Small assembly shops still fit disc magnets into plastic housings with tweezers and a glue bottle. Magnets end up tilted or missing, and the glue runs over. We build assembly machines for such shops. We want a benchtop machine that doses glue into the pockets, presses the magnets home and seals them over. An operator must be able to unload and reload parts while the machine works on others.

The first housing is 59.6 x 49.6 mm and up to 15 mm high. It has two pockets 38 mm apart, each 6.2 mm wide and 4 mm deep over a 1 mm floor, with a 0.5 mm lead-in. They take 6 x 3 mm neodymium discs. Glue comes in 30 cc Luer-lock barrels, and the thin sealer in 80 ml bottles 40 mm across. Other housings will follow, so jigs must be exchangeable. Stray magnets and drips are normal on these benches.

| Need | Target or limit |
|---|---|
| Volume | 60 machines a year |
| Build cost | at most €9,000 |
| Bench space, everything included | 1100 wide, 1100 deep, 950 high (mm) |
| Mass | at most 100 kg |
| Mains | 220 V, at most 460 W |
| Compressed air | 4 to 6 bar, 8 mm tube |
| Jig and parts at each loading place | 5 kg |
| Time per housing, both magnets | at most 15 s |
| Pressing force per magnet | 12 to 25 N |
| Entry into the pocket | unaided, within the lead-in |
| Sealer per pocket | 0.02 to 0.035 ml |
| Housings between magnet refills | at least 50 |
| Emergency stop (ISO 13850) | removes drive power and air; nothing raised may fall |

The designer's answer:

**1. What one housing asks for**

Each housing needs glue, two magnets and sealer. A loading place with 5 kg on it, plus about 1.5 kg of carriage and plate, makes nearly 7 kg to move. A magnet finds its pocket if it arrives within 0.6 mm: 0.1 mm of play and 0.5 mm of lead-in. The work has 0.2 mm of play in its jig, the magnet 0.1 mm in its feed lane and the pressing pin's tip, 61 mm below its bush, 0.17 mm. About 0.13 mm is left for drives and frame.

**2. Two shuttles under a fixed bridge**

Two shuttles run front to back, 360 mm apart, so one is reloaded while the other works. A single shuttle would stand idle during every reload. A travelling bridge loses too: its beams (5.5 kg), rails (2.9 kg) and motors (2.1 kg) weigh 10.5 kg before uprights and heads, and it would disturb both loading places.

One head on the bridge's front glues and presses; one on its rear seals. From the loading position to the rear needle a pocket travels 578 mm, so the stroke is 610. The heads need ±273 mm across and get ±305.

**3. A frame aligned without the sheet metal**

A solid 20 mm aluminium base plate, 750 x 910, would weigh 37 kg. Four 16 x 40 aluminium bars weigh about 5 kg together and carry the shuttle beds and feeder. The two middle bars pass through the 1.5 mm steel shell and bolt directly to the uprights.

The bridge has two 752 x 136 x 10 beams joined by four ties. A head taken as 8 kg, 0.1 m in front, twists its beam with 8 N m. One such beam alone would turn 1.3 mrad at midspan and swing a pin tip 190 mm below by 0.25 mm, more than is left in decision 1.

**4. One belt drive, used four times**

Both shuttles and both heads share one drive: a 1.9 N m stepper, a 20-tooth pulley and a 15 mm belt, 60 mm a turn. Half the torque gives 0.95 / 0.00955 = 100 N, which accelerates 7 kg at 14 m/s² and reaches 500 mm/s in 9 mm. A 12 mm ball screw of 10 mm lead would need 3000 rpm for that speed; over 690 mm between simple bearings its 10 mm core whirls near 2500.

Each axis has two 15 mm profile rails 64 mm apart. The head's 8 N m loads a rail by about 125 N, against several kilonewtons allowed. Rubber buffers stand 6 mm beyond each stroke end; the belt clamp then still has 7.5 mm to the wheels.

**5. One lift, separate air slides**

Each head has a 100 mm lift on a 12 x 10 ball screw with a power-off brake. A third of its 0.55 N m gives about 105 N. The lift sets each working height and makes the last 3 mm of the pressing stroke. A 60 mm air slide lowers each tool by itself, so the idle tool stays clear. A second motor lift per tool would cost a motor, screw and driver each.

A 20 mm cylinder pushes with 157 N at 5 bar and 126 N at 4 bar. Two pins at full give push back with 38 N. The lift's screw stands 67 mm behind the pins, so its ball block takes 2.5 N m, small for its size.

**6. Picking a magnet up and letting it go**

Gripper jaws cannot enter a pocket with 0.1 mm round the magnet. The pins are therefore magnetic stainless steel, 5 mm thick, and lift the magnet by its own field. A non-magnetic nose keeps 2.5 mm between iron and magnet, for a hold of about 0.4 N. A steel keeper under each pocket pulls with about 1.7 N and takes the magnet over. Both forces are estimates to be tested.

A spring of 2.4 N/mm, preloaded by 4 mm, gives about 10 N. Pressed 3 mm further it gives 17 N, and at its 4 mm limit 19 N.

**7. Feeding magnets that attract each other**

Two aluminium magazines stand 38 mm apart, like the pockets. A 2.5 mm stainless blade pushes the lowest 3 mm magnet out of both and runs 0.3 mm under the next one. One stroke serves one housing. Each 197 mm channel holds 65 magnets. The feeder stands between the shuttles, with 29 mm to each plate.

**8. Two liquids, two dispensers**

The glue barrel hangs on the front head and is driven by regulated air with suck-back. Thin sealer would drip from such a barrel, so the rear head has a peristaltic pump with a 0.8 mm tube. One roller pitch moves about 0.014 ml. A dose is always two whole pitches, about 0.03 ml, wherever the rotor stands. The room over a seated magnet is π/4 x 6.2² x 1 = 30 mm³, the same.

**9. Mains beneath a place where glue drips**

The shuttle beds are troughs that close the deck's openings, so most drips and stray magnets stay off the electrics. These stand on a tray that slides out at the rear. The supplies and mains terminals there need a cover against the rest; their cooling under it has to be tested. Four open 8.5 mm holes in the centre deck, right above the drivers, would let a magnet through and need plugs.

The stop button acts through a safety relay on two contactors in series before the 48 V supply. It also closes the lift brakes and dumps the air.

**10. Cables and hoses**

Those for the heads rise inside the hollow uprights into side boxes with the valves, then run through one cable chain per head on the bridge's roof.

**Making, at 60 a year**

- No part pays for a mould or casting pattern.
- Shell, covers, boxes and tray: laser-cut sheet, bent where needed. The shell is welded and powder coated.
- Beds, beams, uprights, carriages and tool parts: milled 6061 aluminium, mostly anodised. Both rail seats and their locating edges are cut in one set-up.
- Bars: sawn and drilled; the two that meet the uprights are also milled to length.
- Pins, bushes, sleeves and idler posts: turned.
- Nests: milled ABS, so a new housing with the same magnets and pocket spacing needs only a new nest.
- Bought: rails, motors, belts, pulleys, cylinders, valves, supplies, drivers, controller, pendant.

**Assembly and service**

1. Weld and coat the shell; lay in the bars; fit sills and feet.
2. Slide in the electrics and fit the rear panel; dowel on the shuttle beds; tighten the bars.
3. Close the deck; fit feeder, covers, plates and nests.
4. Tie both beams into a girder on the bench; bolt it between the dowelled uprights; add side boxes, roof and bridge covers.
5. Mount the heads with their cable chains; lower the press pins into their bushes before tightening their bar.
6. Set the feeder to the pins' line; connect cables and hoses; add the pendant; test earth, leaks and stop circuit.

Belts are tensioned and changed with the bridge standing. The pump tube snaps out once its lid is off.

**Check against the brief**

- Volume: no part needs its own mould or die; the shop hours for 60 machines have to be worked out.
- Cost: not costed; a priced parts list, guards included, must stay within €9,000 before release. The shared belt drive, open-loop steppers, air slides and absence of moulds serve it.
- Space: open until the guards are drawn; without them about 980 wide over the hatch screws, 960 deep with the air unit, 820 high over the hoses, against 1100, 1100 and 950.
- Mass: roughly 85 kg without the guards, by adding up the parts, not the 74 kg first estimated; to be weighed with them.
- Power: 5.5 A x 48 V + 108 W = 372 W, or about 440 W at 85 % efficiency; to be tested.
- Air: the inlet takes 8 mm tube. At 4 bar, 126 N less the pins' 38 N leaves 88 N for friction and the slides' missing springs, whose force decides.
- 5 kg load: the drive suffices by calculation; the buffers are to be tested at full load.
- Time: the planned moves add up to about 9 s, without the time the glue takes to flow; to be tested.
- Pressing force: met; 17 N at 3 mm, 19 N at the 4 mm limit, within 12 to 25 N.
- Pocket entry: to be tested; only 0.13 mm remains for drives and frame, whose errors must first be added up.
- Sealer: about 0.03 ml; to be tested.
- Refills: met, 65 housings against 50.
- Jigs: exchangeable; each nest sits on two dowels under four screws.
- Stop: power and air are removed and the lift brakes close, their torque still to be checked against the weight, but the air slides can sink up to 60 mm under their own weight. Missed in that point, and the button lacks the yellow background that the standard asks for. Each of the three vertical slides needs a spring that outpulls its weight, its force to be worked out and taken off the 126 N; the button needs a yellow disc behind it.

Weak spots still open:

- The pulley overhangs the motor shaft. At 100 N of drive the belt loads it with at least 100 N, above the 75 N usual for such shafts, so bearing life needs a test, and the motor a shaft rated for the belt's full pull, pretension included.
- Without encoders, a lost step goes unnoticed until the next homing. The controller must check each axis at its home switch after every housing, and that time be added to the 9 s.
- The flat bridge covers are limp and can be pushed onto a carriage; they need folded edges.

Not accepted: nothing guards the moving heads from the operator's hands; the maker's risk assessment must settle this before any sale. Fixed screens must close off the heads and the feeder's pusher on every side, and a light curtain at each loading place must stop its shuttle alone, so that work on the other goes on; the jigs' way through the screens, stopping distances, cost and fit in the 140 mm of depth left have to be worked out.

The model that follows doesn't yet have the mains cover, the deck plugs, the slides' springs, the yellow disc, the stronger motor shafts, the folded cover edges or the guards. All seven hold up the machine's release.

design.py (build123d, millimetres) builds the pieces and their assembly, and ends with product, the parts list, where each made piece names the folder of its shop programs. Its other words: bodies: what moves as one, the first standing still; joins: how the copies of a body hold; joints: a tree, each at 0 in the pose drawn; stops: copies that meet at the end of a range; loops: pins that close a linkage; couples: gears, screws, belts and cables; springs: their two ends; cables: drawn only; order: each copy with the way it comes from, and how far; show: about six seconds of the product at work; bends: pressed aside as the other moves; carries: the load of its use; yearly: how many are made in a year; spec: the ratings, loads, sizes and flows of such a product; drives: what moves each axis; tools: tool points with their payload. Part 1 of 5:

FILE: design.py
"""Desktop magnet pressing and glue dispensing machine: two shuttles, a fixed bridge, two heads and a magnet feeder."""

import math

from build123d import *


def about(half, middle=0):
    """A span: from, to."""
    return middle - half, middle + half


def grid(us, vs):
    return [(u, v) for u in us for v in vs]


def row(count, pitch, middle=0):
    return [middle + (k - (count - 1) / 2) * pitch for k in range(count)]


# ---------------------------------------------------------------- sizes: fasteners
# Set screws, and all screws on the axes, heads and feeder, go in with medium thread locker
PITCH = {2.5: 0.45, 3: 0.5, 4: 0.7, 5: 0.8, 6: 1, 8: 1.25}
FINE = 1  # M8 x 1, on the stop screws
CLEAR = {2.5: 2.9, 3: 3.4, 4: 4.5, 5: 5.5, 6: 6.6, 8: 9}
COUNTERBORE = {3: 6.2, 4: 7.6, 5: 9.2}
CAP_HEAD = {2.5: 4.5, 3: 5.5, 4: 7, 5: 8.5, 6: 10, 8: 13}  # ISO 4762
BUTTON_HEAD = {2.5: 4.7, 3: 5.7, 4: 7.6, 5: 9.5, 8: 14}  # ISO 7380
SUNK_HEAD = {3: 6.72, 4: 8.96}  # ISO 10642
KEY = {2.5: 2, 3: 2.5, 4: 3, 5: 4, 6: 5, 8: 6}
CLINCH = {3: (4.2, 6.3, 1.5), 4: (5.4, 7.9, 2)}  # hole, body, height
WASHER = (3.2, 7, 0.5)  # ISO 7089 M3: bore, outside, thickness
DOWEL, TIGHT = 5, 0.02  # a hole that holds a dowel or a ring is reamed so much under
LEAD_IN = 0.5
EDGE_BREAK = 0.25  # on every cut edge that a hand meets
SHEET = 1.5  # everything that is bent, but for the tray
PANEL = 2  # flat aluminium panels

# ---------------------------------------------------------------- sizes: base (origin on the floor, under the middle of the front)
BASE_HALF, BASE_DEPTH, BASE_R = 375, 910, 25
BASE_Z = (15, 173)
INSIDE = BASE_HALF - SHEET
SILL_EDGE, SILL_TOP = 285, BASE_Z[0] + SHEET
TRAY_HALF, TRAY_T, TRAY_LIP = 318, 3, 46  # the electrics slide out at the rear
TRAY_PEGS, TRAY_SCREWS = grid((-296, 296), [20]), grid((-250, 250), [36])  # its front slips under two heads, its lip is screwed from outside
PEG = (5, 4)  # shoulder screw: diameter, length
FLOOR = SILL_TOP + TRAY_T
DECK = BASE_Z[1] + PANEL
FASCIA_Z, FASCIA_ANGLE = 122, 47
FASCIA = Plane(origin=(0, 0, FASCIA_Z), x_dir=(1, 0, 0), z_dir=(0, -math.sin(math.radians(FASCIA_ANGLE)), math.cos(math.radians(FASCIA_ANGLE))))
BUTTON_UP = 28  # up the fascia
START_BUTTONS, PLAIN_BUTTONS, STOP_BUTTON = grid((-300, 300), [BUTTON_UP]), grid((-220, -60, 220), [BUTTON_UP]), [(60, BUTTON_UP)]
RESET_BUTTON = PLAIN_BUTTONS[1]
RECESS_HALF, RECESS_TOP, RECESS_DEPTH = 148, 46, 22
PORT_HALF, PORT_TOP = 152, 60
USB_PORTS, SERIAL_PORT, ROCKER = [(-111, 30), (-36, 30)], (41, 29), (105, 32)
USB_EARS, SERIAL_EARS = 14, 12.5  # USB-A panel socket; 9-pin D-sub
FEET, PAD_HALF, PAD_T, GUSSET_Y = grid((-338, 338), (70, 855)), 18, 8, (58, 867)
SILL_SCREWS = grid((130, 350, 660, 800), [29])  # y, z
REAR_HALF, REAR_SCREWS = INSIDE - 0.3, grid([896], (45, 140))  # room for the coats; y, z
CROSS_Y, CROSS_T, CROSS_Z = (240, 440, 580, 760), 16, (110, 150)
OUTER_BAR_Y, BRIDGE_BAR_Y = CROSS_Y[::3], CROSS_Y[1:3]
CROSS_HALF, SPAN_HALF = INSIDE - 1.5, BASE_HALF + 1  # the outer bars end short of the walls; the bridge's pass through them to the uprights
CROSS_BOLTS, CROSS_MID = (119, 141), 130
BAR_SEAT, BAR_SEAT_X = (40, 20, 4), 343
DUCT_D, DUCT_Z = 44, 134  # the cables' way from the base into the uprights
DECK_HALF, DECK_Y, DECK_SPLIT = 346, (72, 888), 285
DECK_ENDS = (DECK_Y[0] + 10, DECK_Y[1] - 10)
SIDE_DECK_SCREWS = grid((245, 320), DECK_ENDS) + grid([339], (113, 372, 641, 847))
MID_DECK_X = (-98, 98)
DECK_POSTS = grid([0], CROSS_Y[2:])
SIDE_EARTH, FRONT_EARTH, CENTRE_EARTH = (262, 720), (0, 272), (0, 340)
DECK_SLOTS = grid((-100, 100), (502, 524))
HOSE_HOLE, LEAD_HOLE = (-28, 128), (0, 470)  # under and behind the feeder
TRACK_GAP, TRACK_NECK, NECK_L = 49, 30, 20  # half the opening along a Y axis, and at its ends
HOLDER_Y, HOLDER_Z, HOLDER_DEPTH = (146, 274), (100, 170), 38
HOLDER_SCREWS = grid((HOLDER_Y[0] - 12, HOLDER_Y[1] + 12), (115, 155))
HOLDER_PAD = (14, 100, 60)  # leaves the pendant's foot 0.5 of play

# Electrics on the tray, the sills and the rear panel
DRIVER_AT = [Pos(x, y, FLOOR) * Rot(0, 0, -90 if x < 0 else 90) for x, y in grid([-110], (300, 430, 560, 690)) + grid([110], (430, 560, 690))]
DRIVER_HOLES = grid((-56, 56), [0])
CONTROLLER_AT, CONTROLLER_HOLES = Pos(0, 150, FLOOR), grid((-95, 95), (-40, 40))
BOARD_POST = 10
BOARD_AT, BOARD_SIZE, BOARD_HOLES = Pos(120, 295, SILL_TOP + BOARD_POST) * Rot(0, 0, 90), (120, 80, 1.6), grid((-55, 55), (-35, 35))
BOARD_PLUGS = {"controller": (-13, 31), "supply": (36, 31), "valves 1": (-38, -31), "valves 2": (-18, -31), "brake 1": (2, -31), "brake 2": (18, -31), "fan": (38, -31)}
DRIVE_SUPPLY_AT, DRIVE_SUPPLY_SIZE, DRIVE_SUPPLY_HOLES = Pos(-240, 640, FLOOR) * Rot(0, 0, 90), (215, 115, 30), grid((-75, 75), (-25, 25))
LOGIC_SUPPLY_AT, LOGIC_SUPPLY_SIZE, LOGIC_SUPPLY_HOLES = Pos(235, 680, FLOOR) * Rot(0, 0, 90), (129, 97, 30), grid((-52.5, 52.5), (-38.5, 38.5))
SUPPLY_SCREW_IN = {4: 4, 3: 2}  # by thread: a screw that enters a supply any deeper can touch live parts
DIN_AT, DIN_HALF, DIN_HOLES = Pos(20, 815, FLOOR), 115, grid((-108, 108), [0])
CONTACTORS_AT, RELAY_AT, TERMINALS_AT = [DIN_AT * Pos(x, 0) for x in (-81, -35)], DIN_AT * Pos(5, 0), DIN_AT * Pos(60, 0)
FILTER_AT, FILTER_HOLES = Pos(-230, 815, FLOOR), grid((-40, 40), [0])
FLOOR_EARTH, WALL_EARTH, REAR_EARTH = (-260, 868), (790, 130), (-250, 140)
EARTH_BAR, EARTH_BAR_HOLES, EARTH_WAYS = (670, 135), grid((-58, 58), [0]), row(10, 9.5)  # on the left wall
TRUNKING, TRUNKING_AT = (25, 16, 660), Pos(-350, 455, SILL_TOP)
MANIFOLD, MANIFOLD_HOLES, MANIFOLD_PORTS, MANIFOLD_MOUTH = (347, 690), grid([0], (-48, 48)), row(5, 16), 32
FAN, FAN_PITCH = (0, 115), 71.5
FAN_SCREWS = grid(about(FAN_PITCH / 2, FAN[0]), about(FAN_PITCH / 2, FAN[1]))
MAINS_INLET, AIR_UNIT, AIR_HOLE = (-300, 90), (312, 130), (222, 130)
AIR_UNIT_SCREWS = grid(about(14, AIR_UNIT[0]), [AIR_UNIT[1] + 27])
VENTS = grid(row(8, 12, -140) + row(8, 12, 140), [72])

# ---------------------------------------------------------------- sizes: belt axis (x along it, z up from the rails' seat), four alike
STROKE, OVERRUN = 305, 6  # the work's stroke each way from the middle, and the free run from there to the buffers
REACH = STROKE + OVERRUN
BED_T = 10
RAIL_15 = dict(width=15, high=10, waist=12.6, pitch=40, top=16, gap=4, block=(58.8, 32), steel=43.4, holes=25, deep=4)  # MGN15H
RAIL_12 = dict(width=12, high=8, waist=10, pitch=25, top=13, gap=3, block=(45.4, 27), steel=32.4, holes=20, deep=3.5)  # MGN12H
RAIL_SINK = 4.5
RAIL_L, RAIL_V = 680, (-32, 32)
LEDGE_V, LEDGE = RAIL_V[1] + RAIL_15["width"] / 2, (4, 2)  # each rail is pushed against an edge that is milled with its seat
RAIL_SCREWS = grid(row(17, RAIL_15["pitch"]), RAIL_V)
BLOCK_SCREWS = [p for v in RAIL_V for p in grid(about(RAIL_15["holes"] / 2), about(RAIL_15["holes"] / 2, v))]
MOTOR_U, IDLER_U = 345, -345
NEMA23_PITCH, NEMA23_PILOT = 47.14, 38.1
NEMA17_PITCH, NEMA17_PILOT = 31, 22
NEMA17_HOLES = grid(about(NEMA17_PITCH / 2), about(NEMA17_PITCH / 2))
MOTOR_SCREWS = grid(about(NEMA23_PITCH / 2, MOTOR_U), about(NEMA23_PITCH / 2))
BELT_PITCH, PULLEY_TEETH, BELT_W = 3, 20, (2, 17)  # HTD 3M, 15 wide
PULLEY_R = BELT_PITCH * PULLEY_TEETH / (2 * math.pi)
BELT_BACK, BELT_LAND, BELT_TIP = PULLEY_R + 0.8, PULLEY_R - 0.38, PULLEY_R - 1.55
BELT_PHASE = ((-STROKE - IDLER_U) / BELT_PITCH + 0.5) % 1  # its teeth lie in the clamp's grooves
WHEEL_W = (0.2, 18.8)  # pulley and idler, over their flanges
IDLER_BORE, IDLER_HUB = 5, 7
TENSION_W, TENSION_U, TENSION_RUN = (-BED_T - 10, -BED_T), (-14, 41), (-3, 5)  # the idler's block, and how far it slides
TENSION_SCREWS, LUG_SCREWS, LUG_U = grid((20, 30), [0]), grid([52], (-8, 8)), (47, 57)  # from the idler
TENSION_SINK = 5
CARRIAGE_HALF, CARRIAGE_W, ARM_HALF, ARM_V, ARM_TOP = 50, (RAIL_15["top"], 28), 44, (61, 71), 46
ARM_SCREWS, ARM_DOWELS = grid((-35, 35), (-66, 66)), [(20, 66), (-20, -66)]
CLAMP_HALF, CLAMP_TOP, JAW_T = 15, 25, 4
CLAMP_SCREWS, JAW_SCREWS = grid((-10.5, 10.5), [0]), grid((-4.5, 4.5), [21.2])
FLAG, FLAG_L, FLAG_FOOT, FLAG_HIGH, FLAG_HOLES = (-41, 20), 18, 15, 10, grid((-5, 5), [10])
HOME_EARLY = 5  # the flag cuts the beam so far before the stroke ends, and keeps it cut into the buffers; homing at 50 mm/s stops in 0.3
HOME_U = HOME_EARLY - STROKE + FLAG[0] - FLAG_L / 2
HOME_HOLES = grid((-9, -16), [0])
BUFFERS, BUFFER_D, BUFFER_L = grid((-29, 29), [25]), 20, 15  # v, w; a pair stops 7 kg at 500 mm/s and the drive in 4.3; the clamp has 7.5 to the wheels
BUFFER_PAD = (6, 18, 34)  # on the carriage: thickness, width, top

# ---------------------------------------------------------------- sizes: shuttles
SHUTTLE_X, AXIS_Y = (-180, 180), sum(DECK_Y) / 2
BED_HALF, RIM_T = (DECK_Y[1] - DECK_Y[0]) / 2, 3
BED_WIDE, LEAD_NOTCH = 2 * (TRACK_GAP + RIM_T), HOME_U - 16
BED_V = (-18, 18)
BED_SCREWS = grid([y - AXIS_Y for y in CROSS_Y], BED_V)
RAIL_SEAT = CROSS_Z[1] + BED_T
RIM_TOP = BASE_Z[1] - RAIL_SEAT
END_T, END_SCREWS = 6, grid((-18, 18), [-2])
BUFFER_POST, POST_AT = 25, [(0, 28)]
BUFFER_PLATE_U = (REACH + CARRIAGE_HALF + BUFFER_L - BED_HALF, -BUFFER_POST)  # from the bed's end
COVER_HALF, COVER_W = 50, (30, 45)
COVER_SCREW_W = 37  # in the sides, clear of the fixture plate
FIXTURE = (160, 200, 8)
FIXTURE_GRID = grid(row(7, 20), row(10, 20))
FIXTURE_EDGE_HOLES = grid((-30, 30), [FIXTURE[2] / 2])
NEST, NEST_Y = (150, 110, 45), -15
NEST_SCREWS, NEST_DOWELS, NEST_DOWEL = grid((-60, 60), (-35, 25)), grid((-50, 50), [-25]), 6
STATIONS, STATION_Y, STATION_SIZE = (-35, 35), 20, (60, 50, 6)
STATION_KEY, STATION_LEAD = 10, 1.5  # a cut corner lets the work in one way round only, and a chamfer guides it
FINGER_SLOT = (20, 15)
TOOL_PITCH = 38  # press pins, magazines and the work's pockets
KEEPERS = [(x + dx, STATION_Y - 10) for x in STATIONS for dx in about(TOOL_PITCH / 2)]
MAGNET, WORK_FLOOR = (6, 3), 1  # through the floor of its pocket a keeper pulls a magnet with 1.7 N

# ---------------------------------------------------------------- sizes: bridge (an upright's x runs outward from its inner face)
BRIDGE_Y, BRIDGE_HALF = 510, 100
UPRIGHT_T, UPRIGHT_Z, UPRIGHT_WEB, UPRIGHT_WALL = 33.5, (100, 508), 8, 14
UPRIGHT_OUT = UPRIGHT_T + SHEET
BEAM_SEAT, BEAM_Z, BEAM_V = 64, 448, (-76, 60)
BEAM_SCREWS, BEAM_DOWEL = (-66, -44, 40), -34
BEAM_MID = about(BEAM_SEAT - BED_T / 2)
BAR_MID = [y - BRIDGE_Y for y in BRIDGE_BAR_Y]
UPRIGHT_DOWELS = grid(BAR_MID, [CROSS_MID]) + grid(BEAM_MID, [BEAM_Z + BEAM_DOWEL])
UPRIGHT_BUFFERS = [(y, BEAM_Z + v) for v, w in BUFFERS for y in about(BEAM_SEAT + w)]
LID_SCREWS, BOX_SCREWS = grid((-93, 93), (120, 210, 470)), grid((-93, 93), (270, 436))
FACE_SCREW_X, COVER_SCREW_Z, SKIRT_SCREW_Z = 396, (405, 484), (284, 334)
BRIDGE_COVER_HALF, BRIDGE_COVER_Z = 402, (390, 506)
SKIRT_HALF, SKIRT_Z, SKIRT_SLOT = 410, (275, 375), (284, 364)
ROOF_HALF, ROOF_SCREWS = (408, 76), grid((-392, 392), (-20, 20))
BEAM_HOLE, BOX_HOLE, BEND_ROOM = (0, 400), (25, 285), 4  # cable ways, their holes set toward the inside of the bend
UPRIGHT_EARTH = (-48, 160)
TIE_U, TIE_V, TIE_T = (-183, -102, 102, 183), (-68, 50), 10  # their lower screws show between cover and skirt
BOX_OUT, BOX_HALF, BOX_Z = 111, 60, (255, 452)
BOX_TOP_HOLE, BOX_FOOT_HOLE = (56, -32), (52, -40)
HATCH_HALF, HATCH_Z, HATCH_LAP, HATCH_SCREWS = 52, (262, 445), 14, grid((-46, 46), (280, 427))
DIAL_X, GAUGE_Z, THROTTLE_Z, REGULATOR_Z = 73, 400, 352, 303
VALVES, VALVE_HOLES = (28, 360), grid([0], (-42, 42))
GLUE_VALVE, GLUE_VALVE_HOLES = (-22, 372), grid((-13, 13), [0])
CHAIN_PITCH, CHAIN_HIGH, CHAIN_WIDE, CHAIN_BAR = 30, 20, 30, 2.5
CHAIN_RUN, CHAIN_STILL, CHAIN_BEND = 24, 12, (-1, 57)  # links on the roof, those that never lift, and what a link allows
CHAIN_HEADINGS = [0] * CHAIN_RUN + [45, 90, 135, 180, 180]  # from the anchor to the head
CHAIN_CAMBER = 3  # it lifts off the roof by so much as it runs into the loop
CHAIN_END = -69  # from the head's middle
CHAIN_ANCHOR = CHAIN_END + (CHAIN_RUN - 2) * CHAIN_PITCH
CHAIN_SCREWS = (268, 280)  # along the beam

# ---------------------------------------------------------------- sizes: heads (origin on the carriage's arms; the tools lie toward -y)
HEAD_U = (-299, -305)  # where the front and the rear head stand on their axes
COLUMN_HALF, COLUMN_T, COLUMN_Z, COLUMN_DEPTH = 45, 10, (-107, 230), 68
CAP_T, SHELF_X = 8, (-30, 30)
CAP_Z = (COLUMN_Z[0] + CAP_T / 2, COLUMN_Z[1] - CAP_T / 2)
COLUMN_SCREWS, HOOD_SCREWS = grid([-COLUMN_T / 2], (-85, 20, 115)), grid([-COLUMN_T / 2], (165, 212))
HOOD_HALF, HOOD_Y, HOOD_LOW = COLUMN_HALF + 2 * SHEET, (-14, 107), 143
CHAIN_Y = ARM_TOP + BED_T / 2
CHAIN_LOW = UPRIGHT_Z[1] + PANEL - BEAM_Z
CHAIN_TOP = CHAIN_LOW + CHAIN_HIGH + CHAIN_PITCH * (1 + math.sqrt(2))
CHAIN_END_SCREWS, BRACKET_SCREWS = grid([CHAIN_END - 8], about(7, CHAIN_Y)), grid(about(8, CHAIN_Y), [170])
LIFT, LIFT_LEAD, LIFT_Y, LIFT_RAIL, LIFT_BLOCK_Z = 100, 10, -44, 190, 42
LIFT_OVERRUN, LIFT_BUFFERS, LIFT_PADS = 3, grid((-16, 16), [LIFT_Y]), grid((-15, 15), [LIFT_Y])  # free run at each end, then rubber
LIFT_FLAG = (20, 90)  # x, z
LIFT_HOME = (LIFT_FLAG[0], LIFT_FLAG[1] + FLAG_L / 2 - HOME_EARLY)
JUNCTION, JUNCTION_HOLES = (-43, 88), grid([0], (-10, 10))  # y, z on the slider's side
LIFT_RAIL_SCREWS = grid([0], row(5, RAIL_15["pitch"]))
LIFT_BLOCK_SCREWS = grid(about(RAIL_15["holes"] / 2), about(RAIL_15["holes"] / 2, LIFT_BLOCK_Z))
SLIDER_HALF, SLIDER_Y, SLIDER_Z, TONGUE = 22, (-60, -COLUMN_T - RAIL_15["top"]), (7, 112), 12
NUT_BODY, NUT_FLANGE, NUT_SCREWS = 24, 10, grid(about(11.3), about(11.3))  # ball nut 12 x 10, on a circle of 32
MOUNT_Z = (133, 143)
LIFT_BUFFER_L = MOUNT_Z[0] - SLIDER_Z[1] - NUT_FLANGE - LIFT_OVERRUN
COLUMN_HOLE = (28, 190)  # the lift motor's leads
COLUMN_SLOT_HALF, COLUMN_SLOT_Z = 7, (98, 130)
TOOL_X, TOOL_Y, TOOL_Z, TOOL_EAR = (-41, 59), (-80, -72), (-63, 149), (-60, -23)
TOOL_HOLES = grid([0], row(6, 30, 27))
TOOL_SCREWS = TOOL_HOLES[2:]
PRESS_X, SYRINGE_X = -21, 39
AIR_STROKE, CYLINDER, ROD_OUT = 60, (40, 26, 106), 19  # free-mount cylinder, bore 20
CYLINDER_HOLES, CYLINDER_PORTS, CYLINDER_SINK = grid((-8, 8), [10]), (18, 96), 6
GROOVE_X, GROOVE = 12, (4, 3.5)
SWITCH_Z, SWITCH_L = (28, 86), 20  # a reed switch at each end of the stroke, in a groove on the far side
CYLINDER_Z = 114
SLIDE_RAIL, SLIDE_BLOCK_Z = 110, 48
SLIDE_RAIL_Z = SLIDE_BLOCK_Z - AIR_STROKE / 2
SLIDE_RAIL_HOLES = row(5, RAIL_12["pitch"])
SLIDE_HALF, SLIDE_Y, SLIDE_Z = 16, (-105, TOOL_Y[0] - RAIL_12["top"]), (18, 86)
ROD_Y = sum(SLIDE_Y) / 2
SLIDE_BLOCK_SCREWS = grid(about(RAIL_12["holes"] / 2), about(RAIL_12["holes"] / 2, SLIDE_BLOCK_Z))
STEM_SCREWS, BAR_SCREWS = grid([0], (40, 51, 62)), grid((-9, 9), [23])
STOP_Y, STOP_NOTCH, NUT_WINDOW, JOINT_STUD = -98, 34, (69, 79), 12
BAR_Y, BAR_Z = (-117, SLIDE_Y[0]), (18, 28)
PIN_Y, PIN_D, PIN_L, PIN_GIVE = sum(BAR_Y) / 2, 5, 91, 4
NOSE, NOSE_GAP = (3, 4.9, 7), 2.5  # bore, outside, length; across the gap a pin holds a magnet with 0.4 N
PINS = grid(about(TOOL_PITCH / 2), [PIN_Y])
SLEEVE_D, SLEEVE_L, SLEEVE_SPIGOT, SLEEVE_BORE, SLEEVE_LIP = 10, 21, (8, 6.5), 6.4, 2
PIN_FLOAT = 0.3  # each way in its sleeve, so that the bush alone guides a pin
PIN_STEM, COLLAR = 3.7, (3, SLEEVE_BORE - 2 * PIN_FLOAT, 3)  # the collar's bore, outside and length
SLEEVE_MOUTH = PIN_STEM + 2 * PIN_FLOAT
SPRING_SEAT, SPRING = 7, dict(wire=0.8, outer=5.8, active_coils=14, free_length=27, fitted_length=23)  # 10 to 19 N
GUIDE_Z, HEEL_Y = (TOOL_Z[0] - 10, TOOL_Z[0]), TOOL_Y[1] + 2
GUIDE_SCREWS, STOP_PLATE_SCREWS = grid(about(27, PRESS_X), [sum(TOOL_Y) / 2]), grid(about(10, SYRINGE_X), [sum(TOOL_Y) / 2])
GUIDE_DOWELS = grid(about(17, PRESS_X), [sum(TOOL_Y) / 2])
BUSH_D, BUSH_L, BUSH_SPIGOT, BUSH_RIBS, KNURL = 22, 15, (10, 7), 36, 0.3
SLEEVE_RELIEF = (12, 2.5)  # over each bush: diameter, depth; the sleeves stay clear of the guide plate when the slide is on its stop
SYRINGE_Y, SYRINGE_D, LUER_D, SYRINGE_TOP = -128, 25, 10, 63  # 30 cc barrel with a Luer lock
HANGER_Y = (-111, SLIDE_Y[0])
RING_HALF, RING_Z, NOSE_Z = 18, (18, 28), (-54, -46)
RING_SCREWS, NOSE_SCREWS = grid((-12, 12), [sum(RING_Z) / 2]), grid((-6, 6), [sum(NOSE_Z) / 2])
UNION = Plane(origin=(-48, SYRINGE_Y, 208)).rotated((0, -25, 0))  # in the syringe's hose
BOTTLE, BOTTLE_D, CUP_Z = (PRESS_X, -106), 40, (TOOL_Z[0] - 28, TOOL_Z[0])

# Pump (origin on its motor's face, z toward the rotor, y up)
PUMP_X, PUMP_Y, PUMP_Z = -11, 70, 177
PUMP_POSTS, PUMP_SCREWS = grid((-23.5, 23.5), (-23.5, 23.5)), grid((-6, 6), [-30])
PUMP_PLATE, PUMP_R, PUMP_FOOT, PUMP_FLOOR, PUMP_FACE = 4, 23, -38, 12, 30
TUBE_D, TUBE_WALL, TUBE_Z, TUBE_SLIT = 4, 1.6, 18, 3.2  # bore 0.8: 0.014 ml from roller to roller
ROLLER_CIRCLE, ROLLER_D, ROLLER_L, ROTOR_Z = 11, 8, 11.6, (24, 29)
RACE_R = ROLLER_CIRCLE + ROLLER_D / 2 + 0.8 * 2 * TUBE_WALL  # a roller shuts the tube, and squeezes its walls by a fifth
TUBE_R = RACE_R - TUBE_D / 2 - 0.05
PUMP_LID_SCREWS = grid(about((RACE_R + PUMP_R) / 2), [0])
ROLLERS = [(ROLLER_CIRCLE * math.cos(math.radians(a)), ROLLER_CIRCLE * math.sin(math.radians(a))) for a in (30, 150, 270)]

# ---------------------------------------------------------------- sizes: feeder (origin on the deck, under the line of the press pins)
PICK_Y = BRIDGE_Y - BEAM_SEAT - ARM_TOP + PIN_Y
STAND_X, STAND_T, STAND_Y, STAND_H = (-48, 48), 15, (-170, 170), 43
STAND_BOLTS, TABLE_SCREWS = (-145, -20, 125), (-165, 5, 70)  # along y
TABLE_HALF, TABLE_Y, TABLE_Z = 55.5, (-202, 112), (STAND_H, 51)
TABLE_SET = 2  # each way, to bring the lanes' ends onto the line of the pins
SEAT_Y, PUSH_FACE, PUSH_Z, PUSH_WEB = (TABLE_Y[0], -181), -178, 80, 4
SEAT_SCREWS = grid((-30, 30), [sum(SEAT_Y) / 2])
PUSH_Y = -95
PUSH_RAIL_Y = PUSH_Y - AIR_STROKE / 2
PUSH_SCREWS = grid(about(RAIL_12["holes"] / 2), about(RAIL_12["holes"] / 2, PUSH_Y))
BLADE_Z = (TABLE_Z[1] + RAIL_12["top"], TABLE_Z[1] + RAIL_12["top"] + 2.5)  # 0.5 thinner than a magnet
PUSH_BAR_HALF, PUSH_BAR_Y, PUSH_BAR_TOP = 52, about(14, PUSH_Y), 91
FEED_STOPS, FEED_STOP_L, EAR_Y = grid((-46, 46), [88]), 35, SEAT_Y[1] - 8  # the stops are set with the air on
POST_Y, POST_TOP = (-68, -50), 97
LANES, LANE_W = about(TOOL_PITCH / 2), MAGNET[0] + 0.2
STACK_Y = 3 - AIR_STROKE  # the blade draws back 3 further than the stacks need to drop
TRACK_HALF, TRACK_Y, LANE_FLOOR, TRACK_TOP = 36, (-68, 14), BLADE_Z[0] - 0.2, BLADE_Z[0] + 3.1
TRACK_SCREWS, TRACK_DOWELS, TRACK_CAP_Y, TRACK_CAP_TOP = grid((-30, 0, 30), [-36]), grid((-8, 8), [-22]), (-68, -14), 75
# A steel keeper under each open lane pulls a magnet down with 0.12 N: 0.38 N mm against the stacks' twist of 0.16, and under a third of a pin's hold
LANE_KEEPER, LANE_KEEPER_Y, LANE_KEEPER_TOP = (12, 38, 8), -8, LANE_FLOOR - 4.5
NOZZLE_D, NOZZLE_FEED = 1.5, [(0, 57)]  # between the lanes, on the line of the pins
MAGAZINE_HALF, MAGAZINE_Y, MAGAZINE_H = 10, (-LANE_W / 2, 14), 197
MAGAZINE_MOUTH = 8.4  # takes a stack from 1.2 aside
MAGAZINE_SCREWS, MAGAZINE_FEET = grid((-6.5, 6.5), row(4, 46, 119)), grid((-5.5, 5.5), [6.5])
YOKE_Y, YOKE_HALF, HORN_X, YOKE_TOP, JET_Z = (96, 110), 39, 28, 97, 92
YOKE_SCREWS, EYE_HOLES = grid((-33, 33), [sum(YOKE_Y) / 2]), grid([0], (8, 28))
EYE_SCREWS = [(x, TABLE_Z[1] + z) for x in LANES for _, z in EYE_HOLES]
FENDER, FENDER_Y, FENDER_Z, FENDER_HOLES = (15, 20, 90), (-92, 122), sum(TABLE_Z) / 2, (-36, -20)


# ---------------------------------------------------------------- features
WAYS = {"+X": (1, 0, 0), "-X": (-1, 0, 0), "+Y": (0, 1, 0), "-Y": (0, -1, 0), "+Z": (0, 0, 1), "-Z": (0, 0, -1)}
UP, DOWN = (Align.CENTER, Align.CENTER, Align.MIN), (Align.CENTER, Align.CENTER, Align.MAX)
CUT = Mode.SUBTRACT
MIDDLE = [(0, 0)]


def on(way, level, points=MIDDLE):
    """Spots on the face that looks along way; each point gives the two other coordinates, in the order x, y, z."""
    k = "XYZ".index(way[1])
    return [Plane(origin=(*p[:k], level, *p[k:]), x_dir=(0, 1, 0) if k == 0 else (1, 0, 0), z_dir=WAYS[way]).location for p in points]


def moved(points, du=0, dv=0):
    return [(u + du, v + dv) for u, v in points]


def prism(sketch, axis, span, mode=Mode.ADD):
    """Extrudes a sketch, drawn in the two other coordinates, over a span of the axis."""
    plane = {"X": Plane.YZ.offset(span[0]), "Y": Plane.XZ.offset(-span[0]), "Z": Plane.XY.offset(span[0])}[axis]
    extrude(plane * sketch, amount=span[1] - span[0], dir=WAYS["+" + axis], mode=mode)


def outline(corners):
    """A face from its corners (u, v) or (u, v, radius)."""
    face = Face(Wire.make_polygon([c[:2] for c in corners]))
    for u, v, radius in (c for c in corners if len(c) == 3 and c[2]):
        face = face.fillet_2d(radius, [face.vertices().sort_by_distance((u, v, 0))[0]])
    return face


def mirrored(corners):
    """The corners of an outline from those of its right half."""
    return corners + [(-c[0], *c[1:]) for c in reversed(corners)]


def block(xs, ys, zs, r=0, axis="Z", mode=Mode.ADD):
    """A block or pocket over three spans, its edges along the axis rounded."""
    spans = [sorted(s) for s in (xs, ys, zs)]
    along = spans.pop("XYZ".index(axis))
    (u0, u1), (v0, v1) = spans
    prism(outline([(u0, v0, r), (u1, v0, r), (u1, v1, r), (u0, v1, r)]), axis, along, mode)


def band(line, t=SHEET, r=SHEET):
    """The section of a sheet bent along a centre line, with the inside radius r."""
    points = [Vector(p) for p in line]
    heads = [(b - a).normalized() for a, b in zip(points, points[1:])]
    sides = {1: [], -1: []}
    for p, before, after in zip(points, heads[:1] + heads, heads + heads[-1:]):
        mitre, turn = Vector(0, 0, 1).cross(before + after) * (t / 2 / (1 + before.dot(after))), before.cross(after).Z
        for side, corners in sides.items():
            q = p + mitre * side
            corners.append((q.X, q.Y, 0 if not r or abs(turn) < 1e-6 else r if turn * side > 0 else r + t))
    return outline(sides[-1] + sides[1][::-1])


def turned(profile, mode=Mode.ADD):
    """A round body about z, from (diameter, z) corners."""
    revolve(Plane.XZ * outline([(d / 2, *rest) for d, *rest in profile]), Axis.Z, mode=mode)


def boss(spots, d, high):
    with Locations(*spots):
        Cylinder(d / 2, high, align=UP)


def hexagon(flats, zs, mode=Mode.ADD):
    prism(outline([(flats / math.sqrt(3) * math.cos(k * math.pi / 3), flats / math.sqrt(3) * math.sin(k * math.pi / 3)) for k in range(6)]), "Z", zs, mode)


def drill(spots, d, deep):
    with Locations(*spots):
        Cylinder(d / 2, deep, align=DOWN, mode=CUT)


def clear(spots, m, deep, sink=0):
    """Clearance holes for screws, counterbored by sink."""
    drill(spots, CLEAR[m], deep)
    if sink:
        drill(spots, COUNTERBORE[m], sink)


def countersink(spots, m, deep):
    drill(spots, CLEAR[m], deep)
    with Locations(*spots):
        Cone(1, SUNK_HEAD[m] / 2, SUNK_HEAD[m] / 2 - 1, align=DOWN, mode=CUT)


def tap(spots, m, deep, blind=True):
    """Tapped holes; a blind one is drilled three pitches deeper."""
    drill(spots, m, deep)
    if blind:
        drill(spots, round(m - PITCH[m], 1), deep + 3 * PITCH[m])


def seat(spots, d, deep, blind=False):
    """Reamed or bored holes, H7, with a lead-in; a blind one is drilled on for the reamer's tip."""
    drill(spots, d, deep)
    with Locations(*spots):
        Cone(d / 2 - LEAD_IN, d / 2 + LEAD_IN, 2 * LEAD_IN, align=DOWN, mode=CUT)
    if blind:
        drill(spots, round(d - 0.2, 1), deep + 1)


def slot(spots, long, wide, deep, angle=0):
    with BuildSketch() as shape:
        SlotOverall(long, wide, rotation=angle)
    extrude([spot * shape.face() for spot in spots], amount=-deep, mode=CUT)


def cut_edges(sheet):
    """The cut edges of both faces of a bent sheet, but for its round holes, which stay square for clinch nuts and screw heads."""
    faces = {face: set(face.edges()) for face in sheet.faces()}
    skin = list(sheet.faces().group_by(SortBy.AREA, tol_digits=1)[-1])
    for face in skin:
        for other in faces:
            if other not in skin and any(face.normal_at(e @ 0.5).dot(other.normal_at(e @ 0.5)) > 0.999 for e in faces[face] & faces[other]):
                skin.append(other)
    return sheet.edges().filter_by(lambda e: not e.is_closed and sum(e in faces[face] for face in skin) == 1)


# ---------------------------------------------------------------- base
def make_shell_wall(brushed=True):
    with BuildPart() as room:
        prism(outline(mirrored([(INSIDE, SHEET, BASE_R - SHEET), (INSIDE, BASE_DEPTH)])), "Z", BASE_Z)
        split(bisect_by=FASCIA, keep=Keep.BOTTOM)
    with BuildPart() as wall:
        for face in room.faces().filter_by(lambda f: abs(f.normal_at().Z) < 0.01 and f.normal_at().Y < 0.5):
            add(Solid.thicken(face, SHEET))
        block(about(RECESS_HALF), (-1, 3), (0, RECESS_TOP), 8, "Y", CUT)
        for way, x in (("-X", -BASE_HALF), ("+X", BASE_HALF)):
            clear(on(way, x, SILL_SCREWS + REAR_SCREWS), 4, SHEET)
            drill(on(way, x, [(BRIDGE_Y, DUCT_Z)]), DUCT_D + 6, SHEET)
        for y in BRIDGE_BAR_Y:  # behind the uprights
            block(about(SPAN_HALF), about(CROSS_T / 2 + 1, y), (CROSS_Z[0] - 0.5, CROSS_Z[1] + 1), mode=CUT)
        drill(on("-X", -BASE_HALF, [WALL_EARTH] + moved(EARTH_BAR_HOLES, *EARTH_BAR)), 4, SHEET)
        drill(on("+X", BASE_HALF, HOLDER_SCREWS), CLINCH[4][0], SHEET)
        if brushed:  # the upper rim's inner edge stays square for the weld
            chamfer(cut_edges(wall).filter_by(lambda e: e.bounding_box().min.Z < PORT_TOP or room.part.distance_to(e @ 0.5) > SHEET / 2), EDGE_BREAK)
    return wall.part


def make_shell_top(brushed=True):
    cos, tan = math.cos(math.radians(FASCIA_ANGLE)), math.tan(math.radians(FASCIA_ANGLE))
    foot, level = FASCIA.from_local_coords((0, 0, -SHEET / 2)), BASE_Z[1] - SHEET / 2
    with BuildPart() as top:
        prism(band([(foot.Y, foot.Z), (foot.Y + (level - foot.Z) / tan, level), (BASE_DEPTH, level)]), "X", about(INSIDE))
        with BuildSketch(FASCIA):  # the fascia's lower edge follows the wall's round corners
            Rectangle(2 * BASE_HALF, 2 * BASE_R / cos)
            with Locations((0, BASE_R / cos)):
                Rectangle(2 * (BASE_HALF - BASE_R), 2 * (BASE_R - SHEET) / cos, mode=CUT)
                with Locations(*grid(about(BASE_HALF - BASE_R), [0])):
                    Ellipse(BASE_R - SHEET, (BASE_R - SHEET) / cos, mode=CUT)
        extrude(amount=2 * SHEET, both=True, mode=CUT)
        drill([FASCIA.location * Pos(p) for p in START_BUTTONS + PLAIN_BUTTONS], 19.2, SHEET)
        drill([FASCIA.location * Pos(p) for p in STOP_BUTTON], 16.2, SHEET)
        through = about(SHEET, level)
        block(about(305), about(BED_HALF - 20, AXIS_Y), through, 10, mode=CUT)  # under the deck
        for x in SHUTTLE_X:
            block(about(BED_WIDE / 2 + 1, x), about(BED_HALF + 0.3, AXIS_Y), through, mode=CUT)
            block(about(TRACK_NECK, x), about(BED_HALF + END_T + 0.5, AXIS_Y), through, mode=CUT)
        drill(on("+Z", BASE_Z[1], mirrored(SIDE_DECK_SCREWS) + grid(MID_DECK_X, DECK_ENDS)), CLINCH[4][0], SHEET)
        if brushed:  # at the rear; its front and sides are welded, and the deck covers its opening
            chamfer(cut_edges(top).group_by(Axis.Y)[-1], EDGE_BREAK)
    return top.part


def make_port_panel():
    x, y, z = PORT_HALF - SHEET / 2, RECESS_DEPTH + SHEET / 2, PORT_TOP - SHEET / 2
    with BuildPart() as panel:
        prism(band([(-x, SHEET), (-x, y), (x, y), (x, SHEET)]), "Z", (BASE_Z[0], PORT_TOP - 3 * SHEET))
        prism(band([(y, BASE_Z[0]), (y, z), (SHEET, z)]), "X", about(PORT_HALF - 3 * SHEET))
        for (u, v), wide, high in [(USB_PORTS[0], 15, 8), (USB_PORTS[1], 15, 8), (SERIAL_PORT, 18.4, 11), (ROCKER, 28.5, 22)]:
            block(about(wide / 2, u), about(SHEET, y), about(high / 2, v), mode=CUT)
        for (u, v), ears in [(USB_PORTS[0], USB_EARS), (USB_PORTS[1], USB_EARS), (SERIAL_PORT, SERIAL_EARS)]:
            clear(on("-Y", RECESS_DEPTH, grid(about(ears, u), [v])), 3, SHEET)
    return panel.part


def make_foot_pad():
    with BuildPart() as pad:
        block((-PAD_HALF, INSIDE - FEET[-1][0]), about(PAD_HALF), (0, PAD_T), 2)
        tap(on("+Z", PAD_T), 8, PAD_T, blind=False)
    return pad.part


def make_gusset():  # leads a foot's load up the wall, which would bend under the pad alone
    low, high = SILL_TOP + PAD_T, BASE_Z[1] - SHEET
    with BuildPart() as gusset:
        prism(outline([(INSIDE, low), (INSIDE, high), (INSIDE - 24, high), (INSIDE - 50, low)]), "Y", about(SHEET / 2))
    return gusset.part


def make_bar_seat():  # a bar's end lies on it
    long, wide, t = BAR_SEAT
    with BuildPart() as part:
        block((INSIDE - long, INSIDE), about(wide / 2), (-t, 0), 1)
        slot(on("+Z", 0, [(BAR_SEAT_X, 0)]), 9, 6, t)
    return part.part


def sill(side):
    """An angle along a side wall, on which the tray slides."""
    x, z, edge = side * (INSIDE - SHEET / 2), SILL_TOP - SHEET / 2, side * (INSIDE - 3 * SHEET)
    prism(outline([(side * SILL_EDGE, 2, 3), (edge, 2, BASE_R), (edge, BASE_DEPTH - 2, 3), (side * SILL_EDGE, BASE_DEPTH - 2, 3)]), "Z", (BASE_Z[0], SILL_TOP))
    prism(band([(side * SILL_EDGE, z), (x, z), (x, 38)]), "Y", (105, 820))
    drill(on("+X", x + SHEET / 2, SILL_SCREWS) + on("+Z", SILL_TOP, [TRAY_PEGS[side > 0]]), CLINCH[4][0], SHEET)
    clear(on("+Z", SILL_TOP, [p for p in FEET if p[0] * side > 0]), 8, SHEET)


def make_left_sill():
    with BuildPart() as part:
        sill(-1)
    return part.part


def make_right_sill():
    with BuildPart() as part:
        sill(1)
        drill(on("+Z", SILL_TOP, moved(MANIFOLD_HOLES, *MANIFOLD)), CLINCH[4][0], SHEET)
    return part.part


def under(place, points, z=0):
    """Spots on the tray, at the holes of a unit that stands there."""
    return [place * spot for spot in on("+Z", z, points)]


FLOOR_NUTS = [s for at in DRIVER_AT for s in under(at, DRIVER_HOLES)] + under(CONTROLLER_AT, CONTROLLER_HOLES) + under(DIN_AT, DIN_HOLES) + under(FILTER_AT, FILTER_HOLES)


def make_floor_tray(brushed=True):
    y, z, flat = BASE_DEPTH - SHEET - TRAY_T / 2, FLOOR - TRAY_T / 2, BASE_DEPTH - 20
    with BuildPart() as tray:
        prism(outline(mirrored([(PORT_HALF + 1, RECESS_DEPTH + 2.5), (PORT_HALF + 1, 2.5, 3), (TRAY_HALF, 2.5, 8), (TRAY_HALF, flat)])), "Z", (SILL_TOP, FLOOR))
        prism(band([(flat, z), (y, z), (y, TRAY_LIP)], TRAY_T, TRAY_T), "X", about(TRAY_HALF))
        for u, v in TRAY_PEGS:
            prism(Pos(u, 0) * outline(mirrored([(PEG[0] + 2, 0), (PEG[0] / 2 + 0.4, v / 2), (PEG[0] / 2 + 0.4, v + PEG[0], 2)])), "Z", (SILL_TOP, FLOOR), CUT)
        drill(FLOOR_NUTS + on("+Y", BASE_DEPTH - SHEET, TRAY_SCREWS), CLINCH[4][0], TRAY_T)
        drill(under(BOARD_AT, BOARD_HOLES), CLINCH[3][0], BOARD_POST)
        clear(under(DRIVE_SUPPLY_AT, DRIVE_SUPPLY_HOLES), 4, TRAY_T)
        clear(under(LOGIC_SUPPLY_AT, LOGIC_SUPPLY_HOLES), 3, TRAY_T)
        drill(on("+Z", FLOOR, [FLOOR_EARTH]), 4, TRAY_T)
        slot(on("+Z", FLOOR, grid((-230, 230), row(10, 14, 200))), 90, 5, TRAY_T)  # the cooling air's way in
        if brushed:
            chamfer(cut_edges(tray), EDGE_BREAK)
    return tray.part


def make_rear_panel(brushed=True):
    x, y = REAR_HALF - SHEET / 2, BASE_DEPTH - SHEET / 2
    with BuildPart() as panel:
        prism(band([(-x, y - 22), (-x, y), (x, y), (x, y - 22)]), "Z", (BASE_Z[0], BASE_Z[1] - 2))
        drill(on("-X", -REAR_HALF, REAR_SCREWS) + on("+X", REAR_HALF, REAR_SCREWS), CLINCH[4][0], SHEET)
        slot(on("+Y", BASE_DEPTH, VENTS), 50, 5, SHEET, 90)
        for up in row(9, 8):
            slot(on("+Y", BASE_DEPTH, moved([FAN], dv=up)), round(2 * math.sqrt(38**2 - up**2)), 5, SHEET)
        clear(on("+Y", BASE_DEPTH, FAN_SCREWS + TRAY_SCREWS), 4, SHEET)
        drill(on("+Y", BASE_DEPTH, AIR_UNIT_SCREWS), CLINCH[4][0], SHEET)
        drill(on("+Y", BASE_DEPTH, [REAR_EARTH]), 4, SHEET)
        drill(on("+Y", BASE_DEPTH, [AIR_HOLE]), 16, SHEET)
        block(about(27.5 / 2, MAINS_INLET[0]), about(SHEET, y), about(16, MAINS_INLET[1]), 1, "Y", CUT)  # IEC C14 with fuse
        if brushed:
            chamfer(cut_edges(panel), EDGE_BREAK)
    return panel.part


def base_bar(half):
    """A bar across the base, which lies on two seats and carries the Y beds and the feeder."""
    block(about(half), about(CROSS_T / 2), CROSS_Z)
    tap(on("+Z", CROSS_Z[1], [(x + v, 0) for x, v in grid(SHUTTLE_X, BED_V)] + grid(STAND_X, [0])), 5, 13)
    tap(on("+Z", CROSS_Z[1]), 4, 10)
    tap(on("-Z", CROSS_Z[0], grid(about(BAR_SEAT_X), [0])), 5, 10)


def make_cross_bar():
    with BuildPart() as bar:
        base_bar(CROSS_HALF)
    return bar.part


def make_bridge_bar():  # milled to the length of the beams
    with BuildPart() as bar:
        base_bar(SPAN_HALF)
        seat(on("+Z", CROSS_Z[1], grid(SHUTTLE_X, [0])), DOWEL - TIGHT, 8, blind=True)
        for way, x in (("-X", -SPAN_HALF), ("+X", SPAN_HALF)):
            tap(on(way, x, grid([0], CROSS_BOLTS)), 8, 19)
            seat(on(way, x, [(0, CROSS_MID)]), DOWEL + 0.02, 9.5)
    return bar.part


def deck_edge(side):
    """The corners of a deck panel along the right shuttle's opening, front to back; side 1 is its outer edge."""
    neck, gap = SHUTTLE_X[1] + side * TRACK_NECK, SHUTTLE_X[1] + side * TRACK_GAP
    front, back = DECK_Y[0] + NECK_L, DECK_Y[1] - NECK_L
    return [(neck, DECK_Y[0]), (neck, front), (gap, front, 3), (gap, back, 3), (neck, back), (neck, DECK_Y[1])]


def make_side_deck():
    with BuildPart() as deck:
        prism(outline([(DECK_HALF, DECK_Y[0], 1), (DECK_HALF, DECK_Y[1], 1)] + deck_edge(1)[::-1]), "Z", about(PANEL / 2))
        clear(on("+Z", PANEL / 2, SIDE_DECK_SCREWS), 4, PANEL)
        drill(on("+Z", PANEL / 2, [SIDE_EARTH]), 4, PANEL)
    return deck.part


def make_front_deck():
    with BuildPart() as deck:
        prism(outline(mirrored(deck_edge(-1)[:3] + [(SHUTTLE_X[1] - TRACK_GAP, DECK_SPLIT)])), "Z", about(PANEL / 2))
        clear(on("+Z", PANEL / 2, grid(MID_DECK_X, DECK_ENDS[:1])), 4, PANEL)
        clear(on("+Z", PANEL / 2, moved(grid(STAND_X, STAND_BOLTS[:2]), dv=PICK_Y)), 5, PANEL)
        drill(on("+Z", PANEL / 2, [HOSE_HOLE]), 14, PANEL)
        drill(on("+Z", PANEL / 2, [FRONT_EARTH]), 4, PANEL)
    return deck.part


def make_centre_deck():
    with BuildPart() as deck:
        prism(outline(mirrored([(SHUTTLE_X[1] - TRACK_GAP, DECK_SPLIT + 0.3)] + deck_edge(-1)[3:])), "Z", about(PANEL / 2))
        clear(on("+Z", PANEL / 2, grid(MID_DECK_X, DECK_ENDS[1:]) + DECK_POSTS), 4, PANEL)
        clear(on("+Z", PANEL / 2, moved(grid(STAND_X, STAND_BOLTS[2:]), dv=PICK_Y)), 5, PANEL)
        drill(on("+Z", PANEL / 2, DECK_SLOTS), 8.5, PANEL)
        drill(on("+Z", PANEL / 2, [LEAD_HOLE]), 14, PANEL)
        drill(on("+Z", PANEL / 2, [CENTRE_EARTH]), 4, PANEL)
    return deck.part


def hat(out, half, zs, ear, lids):
    """A sheet box that stands out from the wall x = 0, with two ears to screw it on, and a lid at the given ends."""
    x, y = out - SHEET / 2, half - SHEET / 2
    low, high = (z + way * 3 * SHEET * (z in lids) for z, way in zip(zs, (1, -1)))
    prism(band([(SHEET / 2, -ear), (SHEET / 2, -y), (x, -y), (x, y), (SHEET / 2, y), (SHEET / 2, ear)]), "Z", (low, high))
    for z, way in zip(zs, (1, -1)):
        if z in lids:
            prism(band([(x, sum(zs) / 2), (x, z + way * SHEET / 2), (0.5, z + way * SHEET / 2)]), "Y", about(half - 3 * SHEET))
            for side in (-y, y):  # the sides run on, to close the corner
                block((3 * SHEET, out - 3 * SHEET), about(SHEET / 2, side), (z, z + way * 4 * SHEET))
            block((0.5, out - 3 * SHEET), about(half - SHEET - 0.4), (z, z + way * SHEET))


def make_pendant_holder():
    half = (HOLDER_Y[1] - HOLDER_Y[0]) / 2
    with BuildPart() as holder:
        hat(HOLDER_DEPTH, half, HOLDER_Z, half + 20, HOLDER_Z[:1])
        clear(on("+X", SHEET, moved(HOLDER_SCREWS, -sum(HOLDER_Y) / 2)), 4, SHEET)
    return holder.part


# ---------------------------------------------------------------- belt axis
def drive_holes():
    """What a Y bed and a beam have alike: the holes for rails, motor, idler and home switch."""
    (near, _), (far, _) = TENSION_SCREWS
    run, middle = TENSION_RUN[1] - TENSION_RUN[0], IDLER_U + sum(TENSION_RUN) / 2
    tap(on("+Z", 0, RAIL_SCREWS + moved(HOME_HOLES, HOME_U, FLAG[1])), 3, BED_T, blind=False)
    tap(on("+Z", 0, moved(LUG_SCREWS, IDLER_U)), 4, BED_T, blind=False)
    tap(on("+Z", 0, MOTOR_SCREWS), 5, BED_T, blind=False)
    seat(on("-Z", -BED_T, [(MOTOR_U, 0)]), NEMA23_PILOT + 0.1, BED_T)
    drill(on("+Z", 0, [(MOTOR_U - 24, 0)]), 16, 6)  # for the key of the pulley's set screws: the motor then backs out of its pulley in 21
    slot(on("+Z", 0, [(middle, 0)]), run + 10.4, 10.4, BED_T)
    for wide, deep in ((CLEAR[5], BED_T), (COUNTERBORE[5], TENSION_SINK)):  # the idler's block is locked from the rails' side, between the belt's runs
        slot(on("+Z", 0, [(middle + (near + far) / 2, 0)]), far - near + run + wide, wide, deep)

def make_y_bed():  # a trough on whose rim the deck lies: it keeps dropped magnets and spilt glue from the electrics
    with BuildPart() as bed:
        block(about(BED_HALF), about(BED_WIDE / 2), (-BED_T, RIM_TOP))
        block(about(BED_HALF - RIM_T), about(TRACK_GAP), (LEDGE[1], RIM_TOP), 6.5, mode=CUT)
        block(about(BED_HALF - 16), about(LEDGE_V), (0, RIM_TOP), 8.5, mode=CUT)
        block(about(2, LEAD_NOTCH), (TRACK_GAP, BED_WIDE / 2), (RIM_TOP - 3.2, RIM_TOP), mode=CUT)  # the home switch's lead fills it
        drive_holes()
        clear(on("+Z", 0, BED_SCREWS), 5, BED_T, 5)
        seat(on("-Z", -BED_T, moved(grid(BRIDGE_BAR_Y, [0]), -AXIS_Y)), DOWEL + 0.02, BED_T)
        tap(on("-X", -BED_HALF, END_SCREWS) + on("+X", BED_HALF, END_SCREWS), 4, 12)
    return bed.part


def make_beam():
    with BuildPart() as beam:
        block(about(SPAN_HALF), BEAM_V, (-BED_T, 0))
        for side in (-1, 1):
            block(about(SPAN_HALF), (side * LEDGE_V, side * (LEDGE_V + LEDGE[0])), (0, LEDGE[1]))
        drive_holes()
        for way, x in (("-X", -SPAN_HALF), ("+X", SPAN_HALF)):
            tap(on(way, x, grid(BEAM_SCREWS, [-BED_T / 2])), 5, 14)
            seat(on(way, x, [(BEAM_DOWEL, -BED_T / 2)]), DOWEL + 0.02, 9.5)
        tap(on("+Y", BEAM_V[1], grid(CHAIN_SCREWS, [-BED_T / 2])), 3, 8)
        clear(on("+Z", 0, grid(TIE_U, TIE_V)), 5, BED_T)
    return beam.part


def make_beam_tie():  # joins the two beams, so that a head can't twist its own
    half, (low, high) = BEAM_SEAT - BED_T, TIE_V
    with BuildPart() as tie:
        block(about(TIE_T / 2), about(half), (low - 8, high + 8), 2, "X")
        block(about(TIE_T), about(half - 14), (low + 8, high - 8), 12, "X", CUT)
        tap(on("-Y", -half, grid([0], TIE_V)) + on("+Y", half, grid([0], TIE_V)), 5, 12)
    return tie.part


def make_carriage():
    low, high = CARRIAGE_W
    with BuildPart() as carriage:
        block(about(CARRIAGE_HALF), about(ARM_V[0] - 8), CARRIAGE_W, 3)
        block(about(ARM_HALF), about(ARM_V[1]), CARRIAGE_W)
        fillet(carriage.edges().filter_by(Axis.Z).filter_by(lambda e: abs(abs(e.center().X) - ARM_HALF) < 0.01 and abs(e.center().Y) < ARM_V[0]), 5.5)
        for side in (-1, 1):  # the arms reach round the cover
            block(about(ARM_HALF), [side * v for v in ARM_V], (high, ARM_TOP))
        for end, (v, _) in grid((-1, 1), BUFFERS):  # each buffer meets a full face
            block((end * (CARRIAGE_HALF - BUFFER_PAD[0]), end * CARRIAGE_HALF), about(BUFFER_PAD[1] / 2, v), (high, BUFFER_PAD[2]))
        block(about(CARRIAGE_HALF), about(15), (low, CLAMP_TOP), mode=CUT)  # clamp and belt draw out through here
        clear(on("+Z", high, BLOCK_SCREWS), 3, high - low, 7.5)
        clear(on("+Z", high, CLAMP_SCREWS), 4, high - low)
        tap(on("-Z", low, moved(FLAG_HOLES, *FLAG)), 3, 6)
        tap(on("+Z", ARM_TOP, ARM_SCREWS), 5, 14)
        seat(on("+Z", ARM_TOP, ARM_DOWELS), DOWEL - TIGHT, 10, blind=True)
    return carriage.part


def make_home_flag():
    with BuildPart() as flag:
        prism(band([(FLAG_FOOT, -SHEET / 2), (0, -SHEET / 2), (0, -FLAG_HIGH)]), "X", about(FLAG_L / 2))
        clear(on("+Z", 0, FLAG_HOLES), 3, SHEET)
    return flag.part


def make_belt_clamp():
    low, high = BELT_W
    with BuildPart() as clamp:
        block(about(CLAMP_HALF), (-6, BELT_BACK), (low, CLAMP_TOP))
        block(about(CLAMP_HALF), (BELT_LAND + 0.18, BELT_BACK), (low, high + 1.8), mode=CUT)  # squeezes the belt's back by a seventh
        slot(on("+Y", BELT_BACK, grid(row(10, BELT_PITCH), [low])), 2 * (high - low + 1), 2, BELT_BACK - BELT_TIP + 0.1, 90)  # HTD 3M
        tap(on("+Z", CLAMP_TOP, CLAMP_SCREWS), 4, 9)
        tap(on("+Y", BELT_BACK, JAW_SCREWS), 3, 9)
    return clamp.part


def make_belt_jaw():  # keeps the belt's teeth in the clamp's grooves
    with BuildPart() as jaw:
        block(about(CLAMP_HALF), (BELT_BACK, BELT_BACK + JAW_T), (BELT_W[0], CLAMP_TOP - 0.2))
        countersink(on("+Y", BELT_BACK + JAW_T, JAW_SCREWS), 3, JAW_T)
    return jaw.part


def make_idler_block():
    low, high = TENSION_W
    with BuildPart() as part:
        block(TENSION_U, about(13), TENSION_W, 2)
        seat(on("+Z", high), 8, high - low)
        tap(on("+Z", high, TENSION_SCREWS), 5, high - low, blind=False)
    return part.part


def make_tension_lug():  # its screw pushes the idler's block outward, and is reached from under the bridge
    low, high = TENSION_W
    with BuildPart() as lug:
        block(LUG_U, about(13), TENSION_W, 1)
        clear(on("+Z", high, LUG_SCREWS), 4, high - low)
        tap(on("+X", LUG_U[1], [(0, (low + high) / 2)]), 4, LUG_U[1] - LUG_U[0], blind=False)
    return lug.part


CLIP_GROOVE = (4, WHEEL_W[1] + 0.05, WHEEL_W[1] + 0.8)  # DIN 6799 4: diameter, from, to
POST_FOOT = [(7, TENSION_W[0] + 0.5), (8.03, TENSION_W[0] + 1), (8.03, -BED_T), (10, -BED_T)]  # 0.03 tight in its block
POST_JOURNAL = [(4.2, 21.2), (IDLER_BORE, 20.8), (IDLER_BORE, WHEEL_W[0]), (6.6, WHEEL_W[0]), (6.6, -1), (10, -1)]


def make_idler_post():
    d, low, high = CLIP_GROOVE
    with BuildPart() as post:
        turned([(0, POST_FOOT[0][1]), *POST_FOOT, *POST_JOURNAL[::-1], (0, POST_JOURNAL[0][1])])
        turned([(d, low), (8, low), (8, high), (d, high)], CUT)
    return post.part


# ---------------------------------------------------------------- shuttles
def make_y_end_plate():
    neck, wing, shoulder, top = TRACK_NECK - 1, COVER_HALF - SHEET - 0.2, DECK + 1 - RAIL_SEAT, COVER_W[1] - SHEET
    with BuildPart() as plate:
        prism(outline(mirrored([(neck, -BED_T - 2, 2), (neck, shoulder, 1.6), (wing, shoulder), (wing, top, 2)])), "X", (0, END_T))
        countersink(on("+X", END_T, END_SCREWS), 4, END_T)
        clear(on("+X", END_T, POST_AT), 4, END_T)
        tap(on("-Y", -wing, [(END_T / 2, COVER_SCREW_W)]) + on("+Y", wing, [(END_T / 2, COVER_SCREW_W)]), 3, 8)
    return plate.part


def make_buffer_plate():  # stands on the bed, so that it can't turn on its post
    inner, outer = BUFFER_PLATE_U
    with BuildPart() as plate:
        block(BUFFER_PLATE_U, about(LEDGE_V - 0.5), (0, BUFFERS[0][1] + BUFFER_D / 2), 2, "X")
        tap(on("-X", inner, BUFFERS), 6, outer - inner, blind=False)
        clear(on("-X", inner, POST_AT), 4, outer - inner)
    return plate.part


Y_COVER_SCREWS = [spot for way, v in (("-Y", -COVER_HALF), ("+Y", COVER_HALF)) for spot in on(way, v, grid(about(BED_HALF + END_T / 2), [COVER_SCREW_W]))]


def make_y_cover(brushed=True):
    v, low, high = COVER_HALF - SHEET / 2, COVER_W[0] + SHEET / 2, COVER_W[1] - SHEET / 2
    with BuildPart() as cover:
        prism(band([(6 - v, low), (-v, low), (-v, high), (v, high), (v, low), (v - 6, low)]), "X", about(BED_HALF + END_T + 0.5))  # the lips let it bear a leaning hand
        for end in (-1, 1):
            block(about(END_T, end * (BED_HALF + END_T - 1)), about(COVER_HALF), (0, low + 1.5 * SHEET), mode=CUT)
        clear(Y_COVER_SCREWS, 3, SHEET)
        if brushed:  # both ends and the lips
            rim = cut_edges(cover)
            front, *_, rear = rim.group_by(Axis.X)
            chamfer(front + rear + rim.group_by(SortBy.LENGTH)[-1], EDGE_BREAK)
    return cover.part


def make_fixture_plate():
    wide, long, t = FIXTURE
    with BuildPart() as plate:
        block(about(wide / 2), about(long / 2), (0, t), 2)
        tap(on("+Z", t, [p for p in FIXTURE_GRID if (abs(p[0]), abs(p[1])) != (60, 30)]), 4, t, blind=False)
        clear(on("+Z", t, [(-v, u) for u, v in ARM_SCREWS]), 5, t, 5)
        seat(on("-Z", 0, [(-v, u) for u, v in ARM_DOWELS]), DOWEL + 0.02, t)
        seat(on("+Z", t, moved(NEST_DOWELS, dv=NEST_Y)), NEST_DOWEL - TIGHT, t)
        tap(on("-Y", -long / 2, FIXTURE_EDGE_HOLES), 3, 6)
    return plate.part


def station_outline(inset=0):
    """The outline of a station, or of the work that lies so far inside it."""
    x, y, r = STATION_SIZE[0] / 2 - inset, STATION_SIZE[1] / 2 - inset, 6 - inset
    key = STATION_KEY - inset * (2 - math.sqrt(2))
    return outline([(-x, -y, r), (x, -y, r), (x, y, r), (key - x, y, r), (-x, y - key, r)])
